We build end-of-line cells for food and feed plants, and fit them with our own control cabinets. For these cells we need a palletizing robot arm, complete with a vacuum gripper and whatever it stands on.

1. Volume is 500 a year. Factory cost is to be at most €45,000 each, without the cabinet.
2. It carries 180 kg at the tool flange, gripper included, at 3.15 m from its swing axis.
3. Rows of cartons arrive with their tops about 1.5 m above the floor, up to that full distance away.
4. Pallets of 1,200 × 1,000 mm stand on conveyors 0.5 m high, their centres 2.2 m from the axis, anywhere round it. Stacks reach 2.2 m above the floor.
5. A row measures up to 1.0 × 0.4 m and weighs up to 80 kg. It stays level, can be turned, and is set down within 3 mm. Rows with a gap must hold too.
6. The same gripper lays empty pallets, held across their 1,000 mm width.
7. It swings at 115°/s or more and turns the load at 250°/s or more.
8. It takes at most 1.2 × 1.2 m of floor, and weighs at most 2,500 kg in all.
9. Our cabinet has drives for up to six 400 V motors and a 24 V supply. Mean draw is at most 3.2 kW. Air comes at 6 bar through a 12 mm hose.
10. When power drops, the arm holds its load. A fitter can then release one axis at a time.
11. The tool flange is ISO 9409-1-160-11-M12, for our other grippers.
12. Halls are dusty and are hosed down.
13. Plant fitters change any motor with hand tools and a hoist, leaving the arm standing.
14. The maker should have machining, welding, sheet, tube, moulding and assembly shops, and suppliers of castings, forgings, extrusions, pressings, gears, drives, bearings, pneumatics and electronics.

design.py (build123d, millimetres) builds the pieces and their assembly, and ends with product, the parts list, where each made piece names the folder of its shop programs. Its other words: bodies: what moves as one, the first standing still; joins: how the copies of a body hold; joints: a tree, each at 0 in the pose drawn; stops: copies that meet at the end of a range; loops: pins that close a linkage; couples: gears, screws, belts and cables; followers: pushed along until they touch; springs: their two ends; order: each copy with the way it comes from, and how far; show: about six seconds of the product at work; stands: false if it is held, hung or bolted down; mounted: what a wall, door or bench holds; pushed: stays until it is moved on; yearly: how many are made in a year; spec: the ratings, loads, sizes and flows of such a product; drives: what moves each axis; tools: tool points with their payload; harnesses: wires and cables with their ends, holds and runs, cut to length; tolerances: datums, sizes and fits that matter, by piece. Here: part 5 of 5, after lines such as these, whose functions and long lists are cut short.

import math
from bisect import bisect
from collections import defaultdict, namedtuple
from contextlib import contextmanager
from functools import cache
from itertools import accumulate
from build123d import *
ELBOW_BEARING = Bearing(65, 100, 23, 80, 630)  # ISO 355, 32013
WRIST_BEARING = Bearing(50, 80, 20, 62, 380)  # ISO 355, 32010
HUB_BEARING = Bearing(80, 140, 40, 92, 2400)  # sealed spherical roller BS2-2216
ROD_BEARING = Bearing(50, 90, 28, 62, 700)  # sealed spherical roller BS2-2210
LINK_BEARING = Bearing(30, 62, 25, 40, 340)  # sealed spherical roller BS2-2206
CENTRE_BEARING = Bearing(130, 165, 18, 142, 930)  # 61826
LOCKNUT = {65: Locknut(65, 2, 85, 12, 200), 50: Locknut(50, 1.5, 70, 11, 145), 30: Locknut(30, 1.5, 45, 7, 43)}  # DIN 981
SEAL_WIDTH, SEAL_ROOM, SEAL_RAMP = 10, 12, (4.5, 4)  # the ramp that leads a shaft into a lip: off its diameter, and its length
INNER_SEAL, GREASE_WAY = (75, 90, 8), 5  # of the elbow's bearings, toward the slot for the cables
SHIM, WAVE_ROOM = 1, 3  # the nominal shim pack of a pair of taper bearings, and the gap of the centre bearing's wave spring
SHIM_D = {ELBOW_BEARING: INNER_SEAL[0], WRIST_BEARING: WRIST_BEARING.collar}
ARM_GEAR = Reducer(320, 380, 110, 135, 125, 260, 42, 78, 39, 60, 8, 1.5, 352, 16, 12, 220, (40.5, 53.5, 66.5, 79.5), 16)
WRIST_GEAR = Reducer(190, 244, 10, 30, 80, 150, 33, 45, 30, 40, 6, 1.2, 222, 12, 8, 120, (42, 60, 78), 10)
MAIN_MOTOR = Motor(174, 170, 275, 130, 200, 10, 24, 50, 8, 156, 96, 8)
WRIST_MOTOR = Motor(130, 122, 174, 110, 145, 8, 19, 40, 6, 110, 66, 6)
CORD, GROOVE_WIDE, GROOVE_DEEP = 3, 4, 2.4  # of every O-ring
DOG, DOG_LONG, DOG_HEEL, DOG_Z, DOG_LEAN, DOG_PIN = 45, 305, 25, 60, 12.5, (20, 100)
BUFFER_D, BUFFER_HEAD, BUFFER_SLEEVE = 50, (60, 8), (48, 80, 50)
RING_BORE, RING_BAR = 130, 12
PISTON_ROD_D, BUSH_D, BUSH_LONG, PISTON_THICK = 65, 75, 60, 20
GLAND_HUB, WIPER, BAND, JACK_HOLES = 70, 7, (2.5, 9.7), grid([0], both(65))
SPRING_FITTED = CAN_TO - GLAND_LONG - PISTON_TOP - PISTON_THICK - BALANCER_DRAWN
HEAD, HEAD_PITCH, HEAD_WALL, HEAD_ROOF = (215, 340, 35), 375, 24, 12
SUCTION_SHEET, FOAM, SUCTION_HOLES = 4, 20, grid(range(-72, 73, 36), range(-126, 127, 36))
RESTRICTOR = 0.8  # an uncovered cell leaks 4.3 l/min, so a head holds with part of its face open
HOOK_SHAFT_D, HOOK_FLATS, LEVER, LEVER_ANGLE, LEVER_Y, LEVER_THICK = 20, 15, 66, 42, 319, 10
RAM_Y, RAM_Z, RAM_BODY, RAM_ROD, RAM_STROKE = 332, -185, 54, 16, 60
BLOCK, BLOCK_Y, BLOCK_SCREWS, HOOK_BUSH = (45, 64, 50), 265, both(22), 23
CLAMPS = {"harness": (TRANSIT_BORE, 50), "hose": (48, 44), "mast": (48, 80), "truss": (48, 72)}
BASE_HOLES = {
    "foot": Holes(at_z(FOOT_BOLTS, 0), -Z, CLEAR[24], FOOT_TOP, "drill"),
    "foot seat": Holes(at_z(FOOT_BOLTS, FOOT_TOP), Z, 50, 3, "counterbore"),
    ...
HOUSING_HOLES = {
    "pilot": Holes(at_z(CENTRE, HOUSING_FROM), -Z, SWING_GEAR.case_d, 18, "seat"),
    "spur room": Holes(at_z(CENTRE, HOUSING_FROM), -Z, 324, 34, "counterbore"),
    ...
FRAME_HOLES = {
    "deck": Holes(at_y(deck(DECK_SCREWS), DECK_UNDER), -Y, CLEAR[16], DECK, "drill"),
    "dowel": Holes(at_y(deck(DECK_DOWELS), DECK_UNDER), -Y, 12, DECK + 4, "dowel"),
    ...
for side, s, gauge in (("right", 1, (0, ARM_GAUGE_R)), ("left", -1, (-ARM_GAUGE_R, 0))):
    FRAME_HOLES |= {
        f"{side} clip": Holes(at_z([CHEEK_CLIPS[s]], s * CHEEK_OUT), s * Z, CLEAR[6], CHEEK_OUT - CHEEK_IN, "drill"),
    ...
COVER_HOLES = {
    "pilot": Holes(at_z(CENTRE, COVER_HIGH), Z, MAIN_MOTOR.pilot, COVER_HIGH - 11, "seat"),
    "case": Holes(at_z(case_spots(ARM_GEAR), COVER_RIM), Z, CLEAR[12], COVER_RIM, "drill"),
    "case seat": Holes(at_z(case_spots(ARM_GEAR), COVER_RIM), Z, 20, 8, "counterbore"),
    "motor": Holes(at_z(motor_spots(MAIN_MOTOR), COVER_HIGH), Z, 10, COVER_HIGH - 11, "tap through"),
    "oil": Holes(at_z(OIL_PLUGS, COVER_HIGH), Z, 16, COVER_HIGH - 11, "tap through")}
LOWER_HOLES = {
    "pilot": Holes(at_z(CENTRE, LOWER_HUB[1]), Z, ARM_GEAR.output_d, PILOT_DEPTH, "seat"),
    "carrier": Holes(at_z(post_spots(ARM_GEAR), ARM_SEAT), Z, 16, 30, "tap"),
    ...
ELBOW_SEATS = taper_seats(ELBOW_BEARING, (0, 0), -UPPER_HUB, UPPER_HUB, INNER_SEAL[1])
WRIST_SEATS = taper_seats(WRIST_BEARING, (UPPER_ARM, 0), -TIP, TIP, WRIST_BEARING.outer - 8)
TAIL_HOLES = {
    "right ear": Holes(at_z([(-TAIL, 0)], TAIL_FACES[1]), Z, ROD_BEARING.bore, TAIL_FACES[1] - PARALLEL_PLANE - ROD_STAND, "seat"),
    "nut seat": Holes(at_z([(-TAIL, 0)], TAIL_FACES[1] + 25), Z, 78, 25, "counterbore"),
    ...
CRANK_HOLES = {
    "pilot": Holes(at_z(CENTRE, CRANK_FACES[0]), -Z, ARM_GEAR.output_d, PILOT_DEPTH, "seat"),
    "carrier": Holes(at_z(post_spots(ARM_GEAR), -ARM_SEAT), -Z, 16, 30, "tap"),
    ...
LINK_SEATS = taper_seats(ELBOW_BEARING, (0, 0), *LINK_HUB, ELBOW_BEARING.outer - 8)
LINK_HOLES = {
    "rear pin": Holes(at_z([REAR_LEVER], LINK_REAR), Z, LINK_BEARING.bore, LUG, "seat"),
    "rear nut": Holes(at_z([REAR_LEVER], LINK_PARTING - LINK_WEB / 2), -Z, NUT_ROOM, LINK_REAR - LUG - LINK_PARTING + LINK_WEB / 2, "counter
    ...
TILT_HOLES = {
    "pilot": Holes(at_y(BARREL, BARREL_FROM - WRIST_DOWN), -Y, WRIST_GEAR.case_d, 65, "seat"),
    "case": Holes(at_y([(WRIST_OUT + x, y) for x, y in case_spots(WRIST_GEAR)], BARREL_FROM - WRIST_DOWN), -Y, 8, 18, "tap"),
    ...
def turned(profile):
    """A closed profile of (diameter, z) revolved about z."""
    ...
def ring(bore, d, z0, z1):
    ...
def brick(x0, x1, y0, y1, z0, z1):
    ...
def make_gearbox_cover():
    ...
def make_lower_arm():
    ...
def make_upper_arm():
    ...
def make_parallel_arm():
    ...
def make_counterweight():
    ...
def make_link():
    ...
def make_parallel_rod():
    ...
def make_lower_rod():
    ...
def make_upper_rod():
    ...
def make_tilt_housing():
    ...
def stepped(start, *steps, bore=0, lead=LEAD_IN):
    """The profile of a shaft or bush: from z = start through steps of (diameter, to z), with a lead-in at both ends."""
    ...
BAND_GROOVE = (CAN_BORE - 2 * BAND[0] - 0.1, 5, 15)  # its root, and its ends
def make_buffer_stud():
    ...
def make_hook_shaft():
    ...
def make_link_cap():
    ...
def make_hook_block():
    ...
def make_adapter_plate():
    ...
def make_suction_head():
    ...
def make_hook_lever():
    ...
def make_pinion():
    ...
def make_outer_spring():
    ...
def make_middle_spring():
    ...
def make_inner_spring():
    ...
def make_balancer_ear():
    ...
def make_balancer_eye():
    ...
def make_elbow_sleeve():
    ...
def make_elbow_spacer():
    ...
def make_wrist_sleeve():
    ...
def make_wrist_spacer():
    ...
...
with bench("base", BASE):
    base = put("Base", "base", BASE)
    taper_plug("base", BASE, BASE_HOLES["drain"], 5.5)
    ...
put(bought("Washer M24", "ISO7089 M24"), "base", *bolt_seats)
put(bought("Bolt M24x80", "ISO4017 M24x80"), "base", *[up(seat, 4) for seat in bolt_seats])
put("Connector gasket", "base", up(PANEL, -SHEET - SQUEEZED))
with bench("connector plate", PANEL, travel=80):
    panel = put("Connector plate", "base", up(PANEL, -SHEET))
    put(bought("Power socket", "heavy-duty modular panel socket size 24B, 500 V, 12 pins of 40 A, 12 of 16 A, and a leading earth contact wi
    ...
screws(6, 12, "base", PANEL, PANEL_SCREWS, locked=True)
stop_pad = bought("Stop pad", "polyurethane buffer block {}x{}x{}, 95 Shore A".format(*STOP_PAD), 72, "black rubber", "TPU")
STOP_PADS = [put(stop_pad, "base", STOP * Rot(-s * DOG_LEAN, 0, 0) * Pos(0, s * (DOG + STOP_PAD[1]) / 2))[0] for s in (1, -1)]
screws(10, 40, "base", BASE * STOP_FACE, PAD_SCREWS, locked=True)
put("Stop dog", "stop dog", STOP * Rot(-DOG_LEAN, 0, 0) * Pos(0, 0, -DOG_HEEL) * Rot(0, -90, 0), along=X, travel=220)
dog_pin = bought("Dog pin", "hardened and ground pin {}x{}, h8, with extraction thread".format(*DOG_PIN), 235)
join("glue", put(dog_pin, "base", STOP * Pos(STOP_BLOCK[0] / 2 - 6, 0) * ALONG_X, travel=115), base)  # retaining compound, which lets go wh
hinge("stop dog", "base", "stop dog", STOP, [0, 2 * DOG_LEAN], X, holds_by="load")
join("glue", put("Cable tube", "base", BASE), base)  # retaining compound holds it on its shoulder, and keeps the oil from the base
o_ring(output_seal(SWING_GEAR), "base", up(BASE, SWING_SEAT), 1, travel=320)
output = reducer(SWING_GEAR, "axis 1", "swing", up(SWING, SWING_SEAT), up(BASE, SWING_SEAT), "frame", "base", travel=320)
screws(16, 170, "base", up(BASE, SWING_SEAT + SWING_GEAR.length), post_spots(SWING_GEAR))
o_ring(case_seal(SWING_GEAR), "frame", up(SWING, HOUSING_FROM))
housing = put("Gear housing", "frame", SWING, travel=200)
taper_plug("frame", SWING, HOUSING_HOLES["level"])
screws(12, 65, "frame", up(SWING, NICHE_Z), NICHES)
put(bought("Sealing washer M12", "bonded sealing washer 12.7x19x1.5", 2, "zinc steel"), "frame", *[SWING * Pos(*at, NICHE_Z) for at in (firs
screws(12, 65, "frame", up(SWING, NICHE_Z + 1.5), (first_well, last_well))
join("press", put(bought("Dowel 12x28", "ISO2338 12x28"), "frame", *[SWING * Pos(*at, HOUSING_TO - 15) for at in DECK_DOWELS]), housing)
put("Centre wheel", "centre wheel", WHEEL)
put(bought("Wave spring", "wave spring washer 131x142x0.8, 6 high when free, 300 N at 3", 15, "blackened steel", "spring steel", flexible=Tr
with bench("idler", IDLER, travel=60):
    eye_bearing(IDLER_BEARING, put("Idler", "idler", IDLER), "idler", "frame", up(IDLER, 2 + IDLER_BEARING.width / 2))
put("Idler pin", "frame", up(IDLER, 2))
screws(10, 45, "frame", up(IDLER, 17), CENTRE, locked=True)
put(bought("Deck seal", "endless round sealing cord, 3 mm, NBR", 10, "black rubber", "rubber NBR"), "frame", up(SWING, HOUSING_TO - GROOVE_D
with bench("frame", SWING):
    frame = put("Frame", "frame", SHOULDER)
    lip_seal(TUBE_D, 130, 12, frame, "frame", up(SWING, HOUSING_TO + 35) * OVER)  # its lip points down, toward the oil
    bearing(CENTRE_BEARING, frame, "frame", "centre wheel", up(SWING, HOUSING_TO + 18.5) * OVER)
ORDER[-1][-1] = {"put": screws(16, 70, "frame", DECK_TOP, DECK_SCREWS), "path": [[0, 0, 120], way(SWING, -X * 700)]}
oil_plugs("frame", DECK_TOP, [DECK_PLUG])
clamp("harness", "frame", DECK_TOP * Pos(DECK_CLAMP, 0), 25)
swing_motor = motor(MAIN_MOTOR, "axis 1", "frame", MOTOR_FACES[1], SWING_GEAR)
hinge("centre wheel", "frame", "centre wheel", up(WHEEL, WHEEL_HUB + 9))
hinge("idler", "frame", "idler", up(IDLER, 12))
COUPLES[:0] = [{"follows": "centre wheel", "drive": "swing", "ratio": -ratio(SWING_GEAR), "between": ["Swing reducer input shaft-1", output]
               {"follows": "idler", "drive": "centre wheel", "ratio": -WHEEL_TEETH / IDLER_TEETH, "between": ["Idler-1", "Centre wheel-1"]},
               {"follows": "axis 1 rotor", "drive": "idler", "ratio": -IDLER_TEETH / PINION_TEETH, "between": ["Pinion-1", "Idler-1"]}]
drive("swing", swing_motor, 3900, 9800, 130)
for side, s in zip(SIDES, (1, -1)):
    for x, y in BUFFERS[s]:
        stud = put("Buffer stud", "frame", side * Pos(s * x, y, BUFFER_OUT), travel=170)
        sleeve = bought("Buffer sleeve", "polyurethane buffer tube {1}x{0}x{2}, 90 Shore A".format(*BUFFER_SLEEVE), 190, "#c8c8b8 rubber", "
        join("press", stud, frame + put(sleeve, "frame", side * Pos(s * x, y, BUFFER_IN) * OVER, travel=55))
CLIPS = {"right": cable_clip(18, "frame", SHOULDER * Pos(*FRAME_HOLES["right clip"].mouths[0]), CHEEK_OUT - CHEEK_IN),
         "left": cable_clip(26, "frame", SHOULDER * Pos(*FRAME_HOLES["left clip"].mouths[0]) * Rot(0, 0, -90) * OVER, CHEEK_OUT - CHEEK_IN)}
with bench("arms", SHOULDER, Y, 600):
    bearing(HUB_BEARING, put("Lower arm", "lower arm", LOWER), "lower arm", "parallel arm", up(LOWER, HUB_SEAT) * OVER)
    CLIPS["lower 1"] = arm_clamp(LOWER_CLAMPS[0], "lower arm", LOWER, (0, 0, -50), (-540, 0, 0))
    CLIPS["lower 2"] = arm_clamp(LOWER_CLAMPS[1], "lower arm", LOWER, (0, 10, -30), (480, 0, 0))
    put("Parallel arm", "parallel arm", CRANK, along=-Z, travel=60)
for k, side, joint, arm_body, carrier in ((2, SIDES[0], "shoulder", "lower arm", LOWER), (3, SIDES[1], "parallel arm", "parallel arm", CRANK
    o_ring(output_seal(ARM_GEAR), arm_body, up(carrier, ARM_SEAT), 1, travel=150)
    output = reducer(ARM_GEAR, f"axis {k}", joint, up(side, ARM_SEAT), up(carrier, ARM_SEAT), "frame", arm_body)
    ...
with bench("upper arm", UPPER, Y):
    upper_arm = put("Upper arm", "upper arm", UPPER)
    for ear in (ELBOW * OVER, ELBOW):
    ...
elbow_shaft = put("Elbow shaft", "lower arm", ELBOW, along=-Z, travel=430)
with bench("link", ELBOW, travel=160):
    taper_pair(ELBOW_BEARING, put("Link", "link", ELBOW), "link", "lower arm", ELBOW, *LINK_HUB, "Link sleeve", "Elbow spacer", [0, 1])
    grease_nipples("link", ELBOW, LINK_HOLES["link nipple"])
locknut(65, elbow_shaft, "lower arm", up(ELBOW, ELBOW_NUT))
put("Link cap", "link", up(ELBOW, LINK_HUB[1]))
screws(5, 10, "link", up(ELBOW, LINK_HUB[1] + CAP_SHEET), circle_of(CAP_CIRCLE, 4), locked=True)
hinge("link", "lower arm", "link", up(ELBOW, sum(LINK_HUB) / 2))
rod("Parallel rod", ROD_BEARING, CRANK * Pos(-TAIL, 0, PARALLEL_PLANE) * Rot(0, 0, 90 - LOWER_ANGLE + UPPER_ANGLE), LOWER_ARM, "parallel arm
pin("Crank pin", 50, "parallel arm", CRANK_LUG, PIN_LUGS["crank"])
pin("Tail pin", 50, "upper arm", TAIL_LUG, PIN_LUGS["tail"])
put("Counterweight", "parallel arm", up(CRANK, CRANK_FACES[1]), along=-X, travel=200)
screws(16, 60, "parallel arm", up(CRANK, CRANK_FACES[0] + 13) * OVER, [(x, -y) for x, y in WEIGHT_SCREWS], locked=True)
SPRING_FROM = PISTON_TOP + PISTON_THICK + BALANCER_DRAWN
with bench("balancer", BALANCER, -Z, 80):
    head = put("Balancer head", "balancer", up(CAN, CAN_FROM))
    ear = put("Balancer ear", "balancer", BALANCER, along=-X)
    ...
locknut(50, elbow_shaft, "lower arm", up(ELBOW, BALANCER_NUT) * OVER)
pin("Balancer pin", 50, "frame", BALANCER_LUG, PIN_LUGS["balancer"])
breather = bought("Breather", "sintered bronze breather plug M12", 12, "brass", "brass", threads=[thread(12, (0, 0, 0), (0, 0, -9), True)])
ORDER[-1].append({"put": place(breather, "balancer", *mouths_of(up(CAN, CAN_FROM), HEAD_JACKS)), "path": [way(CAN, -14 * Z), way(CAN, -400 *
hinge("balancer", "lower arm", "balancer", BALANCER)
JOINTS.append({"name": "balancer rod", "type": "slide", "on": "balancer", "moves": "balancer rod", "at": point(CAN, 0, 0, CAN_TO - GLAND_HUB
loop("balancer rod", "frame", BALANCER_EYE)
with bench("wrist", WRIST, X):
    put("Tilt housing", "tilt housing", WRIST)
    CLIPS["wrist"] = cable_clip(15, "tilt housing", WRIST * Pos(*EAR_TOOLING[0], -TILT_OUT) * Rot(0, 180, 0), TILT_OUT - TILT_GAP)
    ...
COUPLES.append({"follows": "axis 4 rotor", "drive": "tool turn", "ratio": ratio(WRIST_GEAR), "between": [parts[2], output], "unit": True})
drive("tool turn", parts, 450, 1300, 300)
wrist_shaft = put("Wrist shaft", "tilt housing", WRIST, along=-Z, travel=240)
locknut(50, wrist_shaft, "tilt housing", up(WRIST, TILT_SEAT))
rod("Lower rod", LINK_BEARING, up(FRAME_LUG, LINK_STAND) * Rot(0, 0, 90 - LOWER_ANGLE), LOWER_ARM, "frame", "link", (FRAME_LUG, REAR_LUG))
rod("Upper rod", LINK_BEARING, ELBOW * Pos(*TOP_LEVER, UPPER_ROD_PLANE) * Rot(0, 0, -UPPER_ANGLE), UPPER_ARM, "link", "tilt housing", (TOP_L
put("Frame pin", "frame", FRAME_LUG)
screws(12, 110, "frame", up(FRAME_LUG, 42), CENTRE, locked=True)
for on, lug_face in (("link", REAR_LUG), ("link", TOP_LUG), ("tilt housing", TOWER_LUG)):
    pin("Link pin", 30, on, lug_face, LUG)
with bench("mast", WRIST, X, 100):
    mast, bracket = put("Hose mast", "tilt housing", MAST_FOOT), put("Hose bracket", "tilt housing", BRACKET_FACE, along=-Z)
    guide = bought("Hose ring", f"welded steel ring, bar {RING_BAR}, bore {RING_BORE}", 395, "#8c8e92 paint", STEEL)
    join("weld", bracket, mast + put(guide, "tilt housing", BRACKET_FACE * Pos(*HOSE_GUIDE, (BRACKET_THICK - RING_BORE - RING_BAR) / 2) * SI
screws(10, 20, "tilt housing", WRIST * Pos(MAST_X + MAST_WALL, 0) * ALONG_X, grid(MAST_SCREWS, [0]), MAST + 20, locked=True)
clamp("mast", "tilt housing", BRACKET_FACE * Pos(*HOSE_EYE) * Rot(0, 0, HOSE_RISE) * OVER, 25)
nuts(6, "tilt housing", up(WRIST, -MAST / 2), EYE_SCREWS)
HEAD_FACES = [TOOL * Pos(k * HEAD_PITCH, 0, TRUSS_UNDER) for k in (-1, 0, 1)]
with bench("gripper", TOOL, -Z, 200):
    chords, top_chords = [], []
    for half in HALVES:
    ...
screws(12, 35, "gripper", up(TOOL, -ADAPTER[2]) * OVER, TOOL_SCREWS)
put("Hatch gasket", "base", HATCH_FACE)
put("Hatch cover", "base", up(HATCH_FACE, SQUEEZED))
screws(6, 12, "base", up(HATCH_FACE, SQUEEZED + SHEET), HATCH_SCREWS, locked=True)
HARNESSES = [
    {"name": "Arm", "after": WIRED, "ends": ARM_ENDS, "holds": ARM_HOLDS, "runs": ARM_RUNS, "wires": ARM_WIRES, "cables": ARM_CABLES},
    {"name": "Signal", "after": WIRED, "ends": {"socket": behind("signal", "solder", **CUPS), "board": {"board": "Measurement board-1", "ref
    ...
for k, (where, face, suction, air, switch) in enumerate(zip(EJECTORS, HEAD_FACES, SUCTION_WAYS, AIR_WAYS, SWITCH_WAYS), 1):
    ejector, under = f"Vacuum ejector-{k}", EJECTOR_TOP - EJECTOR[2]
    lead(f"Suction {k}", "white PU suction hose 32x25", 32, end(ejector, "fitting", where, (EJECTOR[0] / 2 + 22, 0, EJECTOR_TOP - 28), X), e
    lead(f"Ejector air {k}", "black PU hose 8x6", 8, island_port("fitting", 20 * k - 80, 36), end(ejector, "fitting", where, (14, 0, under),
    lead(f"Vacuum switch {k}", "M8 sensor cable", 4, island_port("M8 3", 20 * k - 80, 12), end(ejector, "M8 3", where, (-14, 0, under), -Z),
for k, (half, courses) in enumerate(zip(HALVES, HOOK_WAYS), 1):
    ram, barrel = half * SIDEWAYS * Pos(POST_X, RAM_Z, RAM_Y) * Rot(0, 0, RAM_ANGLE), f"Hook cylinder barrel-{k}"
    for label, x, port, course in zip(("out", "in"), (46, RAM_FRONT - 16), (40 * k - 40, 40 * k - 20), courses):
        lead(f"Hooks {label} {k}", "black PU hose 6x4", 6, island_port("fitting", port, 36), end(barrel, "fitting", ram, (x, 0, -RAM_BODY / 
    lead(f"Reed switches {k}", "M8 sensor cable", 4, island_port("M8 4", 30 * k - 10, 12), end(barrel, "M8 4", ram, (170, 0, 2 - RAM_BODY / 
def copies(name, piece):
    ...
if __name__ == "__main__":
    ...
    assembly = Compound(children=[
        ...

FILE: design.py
        *copies("Lip seal 110x130", make_lip_seal(110, 130, 12)),  # Lip seal 110x130
        *copies("Centre bearing outer ring", make_bearing_ring(CENTRE_BEARING, True)),  # Centre bearing outer ring
        *copies("Centre bearing inner ring", make_bearing_ring(CENTRE_BEARING, False)),  # Centre bearing inner ring
        *copies("Screw M16x70", make_cap_screw(16, 70)),  # Screw M16x70
        *copies("Oil plug", make_round(ring(0, 16, -12, 0), ring(0, 22, 0, 5), less=[hexagon(8, -2, 5)])),  # Oil plug
        *copies("Screw M6x25, thread lock", make_cap_screw(6, 25)),  # Screw M6x25, thread lock
        *copies("Main motor housing", make_motor_housing(MAIN_MOTOR)),  # Main motor housing
        *copies("Main motor rotor", make_motor_rotor(MAIN_MOTOR)),  # Main motor rotor
        *copies("Main motor stator", make_motor_stator(MAIN_MOTOR)),  # Main motor stator
        *copies("Main motor bearing", make_motor_bearing(MAIN_MOTOR)),  # Main motor bearing
        *copies("Main motor brake", make_motor_brake(MAIN_MOTOR)),  # Main motor brake
        *copies("Main motor resolver", make_motor_resolver(MAIN_MOTOR)),  # Main motor resolver
        *copies("Main motor cover", make_motor_cover(MAIN_MOTOR)),  # Main motor cover
        *copies("O ring 135", make_round(Solid.make_torus(69, CORD / 2))),  # O ring 135
        *copies("Pinion", make_pinion()),  # Pinion
        *copies("Shaft end washer", make_round(ring(9, 32, 0, 4))),  # Shaft end washer
        *copies("Screw M8x45, thread lock", make_cap_screw(8, 45)),  # Screw M8x45, thread lock
        *copies("Screw M10x30, thread lock", make_cap_screw(10, 30)),  # Screw M10x30, thread lock
        *copies("Buffer stud", make_buffer_stud()),  # Buffer stud
        *copies("Buffer sleeve", make_round(ring(*BUFFER_SLEEVE[:2], 0, BUFFER_SLEEVE[2]))),  # Buffer sleeve
        *copies("Screw M6x70, thread lock", make_cap_screw(6, 70)),  # Screw M6x70, thread lock
        *copies("Cable clip 15", make_cable_clip(15)),  # Cable clip 15
        *copies("Cable clip 18", make_cable_clip(18)),  # Cable clip 18
        *copies("Cable clip 26", make_cable_clip(26)),  # Cable clip 26
        *copies("Lower arm", make_lower_arm()),  # Lower arm
        *copies("Hub bearing outer ring", make_bearing_ring(HUB_BEARING, True)),  # Hub bearing outer ring
        *copies("Hub bearing inner ring", make_bearing_ring(HUB_BEARING, False)),  # Hub bearing inner ring
        *copies("Arm clamp 22", make_arm_clamp(22)),  # Arm clamp 22
        *copies("Screw M6x45, thread lock", make_cap_screw(6, 45)),  # Screw M6x45, thread lock
        *copies("Parallel arm", make_parallel_arm()),  # Parallel arm
        *copies("O ring 242", make_round(Solid.make_torus(122.5, CORD / 2))),  # O ring 242
        *copies("Arm reducer case", make_reducer_case(ARM_GEAR)),  # Arm reducer case
        *copies("Arm reducer carrier", make_reducer_carrier(ARM_GEAR)),  # Arm reducer carrier
        *copies("Arm reducer main bearing", make_reducer_bearing(ARM_GEAR)),  # Arm reducer main bearing
        *copies("Arm reducer seal", make_lip_seal(ARM_GEAR.output_d, race_d(ARM_GEAR), 7)),  # Arm reducer seal
        *copies("Arm reducer crankshaft", make_reducer_crank(ARM_GEAR)),  # Arm reducer crankshaft
        *copies("Arm reducer first disc", make_reducer_disc(ARM_GEAR, False)),  # Arm reducer first disc
        *copies("Arm reducer second disc", make_reducer_disc(ARM_GEAR, True)),  # Arm reducer second disc
        *copies("Screw M16x150", make_cap_screw(16, 150)),  # Screw M16x150
        *copies("O ring 305", make_round(Solid.make_torus(154, CORD / 2))),  # O ring 305
        *copies("Gearbox cover", make_gearbox_cover()),  # Gearbox cover
        *copies("Screw M12x60", make_cap_screw(12, 60)),  # Screw M12x60
        *copies("Arm reducer input gear", make_input_gear(ARM_GEAR, MAIN_MOTOR)),  # Arm reducer input gear
        *copies("Screw M8x25, thread lock", make_cap_screw(8, 25)),  # Screw M8x25, thread lock
        *copies("Upper arm", make_upper_arm()),  # Upper arm
        *copies("Lip seal 75x90", make_lip_seal(*INNER_SEAL)),  # Lip seal 75x90
        *copies("Elbow bearing outer ring", make_bearing_ring(ELBOW_BEARING, True)),  # Elbow bearing outer ring
        *copies("Elbow bearing inner ring", make_bearing_ring(ELBOW_BEARING, False)),  # Elbow bearing inner ring
        *copies("Elbow sleeve", make_elbow_sleeve()),  # Elbow sleeve
        *copies("Shim pack 65", make_round(ring(ELBOW_BEARING.bore + 0.1, SHIM_D[ELBOW_BEARING], 0, SHIM))),  # Shim pack 65
        *copies("Lip seal 80x100", make_lip_seal(80, 100, SEAL_WIDTH)),  # Lip seal 80x100
        *copies("Elbow spacer", make_elbow_spacer()),  # Elbow spacer
        *copies("Wrist bearing outer ring", make_bearing_ring(WRIST_BEARING, True)),  # Wrist bearing outer ring
        *copies("Wrist bearing inner ring", make_bearing_ring(WRIST_BEARING, False)),  # Wrist bearing inner ring
        *copies("Wrist sleeve", make_wrist_sleeve()),  # Wrist sleeve
        *copies("Shim pack 50", make_round(ring(WRIST_BEARING.bore + 0.1, SHIM_D[WRIST_BEARING], 0, SHIM))),  # Shim pack 50
        *copies("Lip seal 62x80", make_lip_seal(62, 80, SEAL_WIDTH)),  # Lip seal 62x80
        *copies("Wrist spacer", make_wrist_spacer()),  # Wrist spacer
        *copies("Grease nipple", make_grease_nipple()),  # Grease nipple
        *copies("Arm clamp 15", make_arm_clamp(15)),  # Arm clamp 15
        *copies("Screw M6x30, thread lock", make_cap_screw(6, 30)),  # Screw M6x30, thread lock
        *copies("Hose clamp", make_clamp(*CLAMPS["hose"])),  # Hose clamp
        *copies("Elbow shaft", make_elbow_shaft()),  # Elbow shaft
        *copies("Link", make_link()),  # Link
        *copies("Link sleeve", make_link_sleeve()),  # Link sleeve
        *copies("Locknut KM13", make_locknut(LOCKNUT[65])),  # Locknut KM13
        *copies("Link cap", make_link_cap()),  # Link cap
        *copies("Screw M5x10, thread lock", make_cap_screw(5, 10)),  # Screw M5x10, thread lock
        *copies("Parallel rod", make_parallel_rod()),  # Parallel rod
        *copies("Rod bearing outer ring", make_bearing_ring(ROD_BEARING, True)),  # Rod bearing outer ring
        *copies("Rod bearing inner ring", make_bearing_ring(ROD_BEARING, False)),  # Rod bearing inner ring
        *copies("Circlip 90", make_circlip(90)),  # Circlip 90
        *copies("Rod spacer", make_rod_spacer()),  # Rod spacer
        *copies("Crank pin", make_crank_pin()),  # Crank pin
        *copies("Locknut KM10", make_locknut(LOCKNUT[50])),  # Locknut KM10
        *copies("Tail pin", make_tail_pin()),  # Tail pin
        *copies("Counterweight", make_counterweight()),  # Counterweight
        *copies("Screw M16x60, thread lock", make_cap_screw(16, 60)),  # Screw M16x60, thread lock
        *copies("Balancer head", make_balancer_head()),  # Balancer head
        *copies("Balancer ear", make_balancer_ear()),  # Balancer ear
        *copies("Balancer tube", make_balancer_tube()),  # Balancer tube
        *copies("Balancer eye", make_balancer_eye()),  # Balancer eye
        *copies("Balancer rod", make_balancer_rod()),  # Balancer rod
        *copies("Balancer gland", make_balancer_gland()),  # Balancer gland
        *copies("Guide bush", make_round(ring(PISTON_ROD_D + 0.2, BUSH_D + 0.1, 0, BUSH_LONG))),  # Guide bush
        *copies("Rod wiper", make_round(turned([(PISTON_ROD_D + 3, 0), (BUSH_D + 0.1, 0), (BUSH_D + 0.1, WIPER), (PISTON_ROD_D - 1, WIPER), (PISTON_ROD_D - 1, WIPER - 2)]))),  # Rod wiper
        *copies("Guide band", make_round(ring(BAND_GROOVE[0], BAND_GROOVE[0] + 2 * BAND[0], 0, BAND[1]))),  # Guide band
        *copies("Breather", make_round(ring(0, 12, -9, 8), hexagon(17, 0, 5))),  # Breather
        *copies("Inner spring", make_inner_spring()),  # Inner spring
        *copies("Middle spring", make_middle_spring()),  # Middle spring
        *copies("Outer spring", make_outer_spring()),  # Outer spring
        *copies("Balancer piston", make_balancer_piston()),  # Balancer piston
        *copies("Balancer pin", make_balancer_pin()),  # Balancer pin
        *copies("Tilt housing", make_tilt_housing()),  # Tilt housing
        *copies("Screw M6x40, thread lock", make_cap_screw(6, 40)),  # Screw M6x40, thread lock
        *copies("Turning disc", make_turning_disc()),  # Turning disc
        *copies("O ring 136", make_round(Solid.make_torus(69.5, CORD / 2))),  # O ring 136
        *copies("Wrist reducer case", make_reducer_case(WRIST_GEAR)),  # Wrist reducer case
        *copies("Wrist reducer carrier", make_reducer_carrier(WRIST_GEAR)),  # Wrist reducer carrier
        *copies("Wrist reducer main bearing", make_reducer_bearing(WRIST_GEAR)),  # Wrist reducer main bearing
        *copies("Wrist reducer seal", make_lip_seal(WRIST_GEAR.output_d, race_d(WRIST_GEAR), 7)),  # Wrist reducer seal
        *copies("Wrist reducer crankshaft", make_reducer_crank(WRIST_GEAR)),  # Wrist reducer crankshaft
        *copies("Wrist reducer first disc", make_reducer_disc(WRIST_GEAR, False)),  # Wrist reducer first disc
        *copies("Wrist reducer second disc", make_reducer_disc(WRIST_GEAR, True)),  # Wrist reducer second disc
        *copies("Screw M10x90", make_cap_screw(10, 90)),  # Screw M10x90
        *copies("O ring 195", make_round(Solid.make_torus(99, CORD / 2))),  # O ring 195
        *copies("Screw M8x35", make_cap_screw(8, 35)),  # Screw M8x35
        *copies("Wrist motor housing", make_motor_housing(WRIST_MOTOR)),  # Wrist motor housing
        *copies("Wrist motor rotor", make_motor_rotor(WRIST_MOTOR)),  # Wrist motor rotor
        *copies("Wrist motor stator", make_motor_stator(WRIST_MOTOR)),  # Wrist motor stator
        *copies("Wrist motor bearing", make_motor_bearing(WRIST_MOTOR)),  # Wrist motor bearing
        *copies("Wrist motor brake", make_motor_brake(WRIST_MOTOR)),  # Wrist motor brake
        *copies("Wrist motor resolver", make_motor_resolver(WRIST_MOTOR)),  # Wrist motor resolver
        *copies("Wrist motor cover", make_motor_cover(WRIST_MOTOR)),  # Wrist motor cover
        *copies("O ring 115", make_round(Solid.make_torus(59, CORD / 2))),  # O ring 115
        *copies("Wrist reducer input gear", make_input_gear(WRIST_GEAR, WRIST_MOTOR)),  # Wrist reducer input gear
        *copies("Screw M8x30, thread lock", make_cap_screw(8, 30)),  # Screw M8x30, thread lock
        *copies("Wrist shaft", make_wrist_shaft()),  # Wrist shaft
        *copies("Lower rod", make_lower_rod()),  # Lower rod
        *copies("Link bearing outer ring", make_bearing_ring(LINK_BEARING, True)),  # Link bearing outer ring
        *copies("Link bearing inner ring", make_bearing_ring(LINK_BEARING, False)),  # Link bearing inner ring
        *copies("Circlip 62", make_circlip(62)),  # Circlip 62
        *copies("Link spacer", make_link_spacer()),  # Link spacer
        *copies("Upper rod", make_upper_rod()),  # Upper rod
        *copies("Frame pin", make_frame_pin()),  # Frame pin
        *copies("Screw M12x110, thread lock", make_cap_screw(12, 110)),  # Screw M12x110, thread lock
        *copies("Link pin", make_link_pin()),  # Link pin
        *copies("Locknut KM6", make_locknut(LOCKNUT[30])),  # Locknut KM6
        *copies("Hose mast", make_hose_mast()),  # Hose mast
        *copies("Hose bracket", make_hose_bracket()),  # Hose bracket
        *copies("Hose ring", make_round(Solid.make_torus((RING_BORE + RING_BAR) / 2, RING_BAR / 2))),  # Hose ring
        *copies("Screw M10x20, thread lock", make_cap_screw(10, 20)),  # Screw M10x20, thread lock
        *copies("Mast clamp", make_clamp(*CLAMPS["mast"])),  # Mast clamp
        *copies("Bottom chord", make_bottom_chord()),  # Bottom chord
        *copies("Cross tube", make_cross_tube()),  # Cross tube
        *copies("End post", make_end_post()),  # End post
        *copies("Inner post", make_inner_post()),  # Inner post
        *copies("Sloping chord", make_sloping_chord()),  # Sloping chord
        *copies("Top chord", make_top_chord()),  # Top chord
        *copies("Cross bar", make_cross_bar()),  # Cross bar
        *copies("Clamp tab", make_clamp_tab()),  # Clamp tab
        *copies("End plate", make_end_plate()),  # End plate
        *copies("Adapter plate", make_adapter_plate()),  # Adapter plate
        *copies("Dowel 12x20", make_round(turned(stepped(0, (12, 20), lead=1.2)))),  # Dowel 12x20
        *copies("Head rail", make_head_rail()),  # Head rail
        *copies("Screw M8x25", make_cap_screw(8, 25)),  # Screw M8x25
        *copies("Suction head", make_suction_head()),  # Suction head
        *copies("Hose nipple", make_round(ring(18, 24, -11, 0), ring(18, 36, 0, 8), ring(18, 26, 8, 36), brick(-10, 10, -0.5, 0.5, 32, 36))),  # Hose nipple
        *copies("Head gasket", make_head_gasket()),  # Head gasket
        *copies("Suction plate", make_suction_plate()),  # Suction plate
        *copies("Screw M4x12, thread lock", make_cap_screw(4, 12)),  # Screw M4x12, thread lock
        *copies("Foam pad", make_foam_pad()),  # Foam pad
        *copies("Hook shaft", make_hook_shaft()),  # Hook shaft

        *copies("Pallet hook", make_pallet_hook()),  # Pallet hook
        *copies("Hook block", make_hook_block()),  # Hook block
        *copies("Hook bush", make_round(ring(HOOK_SHAFT_D + 0.15, HOOK_BUSH + 0.1, 0, 20), ring(HOOK_SHAFT_D + 0.15, 30, -1.5, 0))),  # Hook bush
        *copies("Hook lever", make_hook_lever()),  # Hook lever
        *copies("Large washer M8", make_round(ring(8.4, 24, 0, 2))),  # Large washer M8
        *copies("Screw M8x16, thread lock", make_cap_screw(8, 16)),  # Screw M8x16, thread lock
        *copies("Cylinder spacer", make_cylinder_spacer()),  # Cylinder spacer
        *copies("Hook cylinder barrel", make_cylinder_barrel()),  # Hook cylinder barrel
        *copies("Hook cylinder rod", make_cylinder_rod()),  # Hook cylinder rod
        *copies("Shoulder screw 12x80", make_shoulder_screw(80)),  # Shoulder screw 12x80
        *copies("Shoulder screw 12x16", make_shoulder_screw(16)),  # Shoulder screw 12x16
        *copies("Nut M10", make_nut(10, *HEXAGON[10])),  # Nut M10
        *copies("Vacuum ejector", make_ejector()),  # Vacuum ejector
        *copies("Screw M6x50, thread lock", make_cap_screw(6, 50)),  # Screw M6x50, thread lock
        *copies("Screw M6x90, thread lock", make_cap_screw(6, 90)),  # Screw M6x90, thread lock
        *copies("Truss clamp", make_clamp(*CLAMPS["truss"])),  # Truss clamp
        *copies("Valve island", make_valve_island()),  # Valve island
        *copies("Screw M12x35", make_cap_screw(12, 35)),  # Screw M12x35
        *copies("Hatch gasket", make_hatch_gasket()),  # Hatch gasket
        *copies("Hatch cover", make_hatch_cover()),  # Hatch cover
    ])

product = {
    "name": "Four-axis palletizing robot arm with vacuum gripper",
    "yearly": 500,
    "pieces": PIECES,
    "bodies": BODIES,
    "joins": JOINS,
    "joints": JOINTS,
    "loops": LOOPS,
    "couples": COUPLES,
    "drives": DRIVES,
    "stops": [{"joint": "stop dog", "at": end, "between": ["Stop dog-1", pad_copy]} for end, pad_copy in zip((0, 2 * DOG_LEAN), STOP_PADS)],
    "followers": [{"joint": "stop dog", "between": ["Stop dog-1", "Gear housing-1"], "pushed": True}],
    "springs": [{"copy": f"{name}-1", "from": ["balancer rod", point(CAN, 0, 0, SPRING_FROM)], "to": ["balancer", point(CAN, 0, 0, SPRING_FROM + SPRING_FITTED)]} for name in ("Outer spring", "Middle spring", "Inner spring")],
    # The flange's rating; the gripper counts toward it
    "tools": [{"on": "Turning disc-1", "at": point(TOOL, 0, 0, 0), "payload_kg": 180}],
    "harnesses": HARNESSES,
    "order": ORDER[0],
    "show": [{"move": {"swing": -75, "shoulder": 10, "parallel arm": 20, "tool turn": 75}, "seconds": 1.2},
             {"move": {"shoulder": 34, "parallel arm": 52}, "seconds": 0.8},
             {"move": {"shoulder": -12, "parallel arm": 0}, "seconds": 0.9},
             {"move": {"swing": 20, "shoulder": 8, "parallel arm": -20, "tool turn": -110}, "seconds": 1.3},
             {"move": {"shoulder": 32, "parallel arm": 36}, "seconds": 0.9},
             {"move": {"swing": 0, "shoulder": 0, "parallel arm": 0, "tool turn": 0, "right cylinder rod": RAM_STROKE, "left cylinder rod": RAM_STROKE}, "seconds": 1.1},
             {"move": {"right cylinder rod": 0, "left cylinder rod": 0}, "seconds": 0.5}],
    "tolerances": {"Base": bores(BASE_HOLES), "Gear housing": bores(HOUSING_HOLES), "Gearbox cover": bores(COVER_HOLES), "Parallel arm": bores(CRANK_HOLES),
                   "Frame": bores(FRAME_HOLES, in_line=("right pilot", "left pilot")),
                   "Lower arm": bores(LOWER_HOLES, in_line=("right ear", "left ear", "pilot", "hub bearing")),
                   "Upper arm": bores(ELBOW_SEATS, WRIST_SEATS, TAIL_HOLES, in_line=("right seat", "left seat", "right ear", "left ear")),
                   "Link": bores(LINK_SEATS, LINK_HOLES, in_line=("right seat", "left seat")),
                   "Tilt housing": bores(TILT_HOLES, in_line=("right ear", "left ear")),
                   "together": [["Gear housing", "Frame"]]},
    # The feet take M20 anchors, which belong to the floor
    "stands": False,
    "mounted": feet,
    "spec": {"grams": 2210000, "volts": 400, "watts": 3200, "mates": [["Turning disc-1", "PCD 160"]],
             "flows": [{"of": "air", "bar": -0.6, "in": point(face, *SUCTION_HOLES[0], -HEAD[2] - FOAM / 2), "out": point(face, 0, 0, 20), "bore": RESTRICTOR} for face in HEAD_FACES]},
}
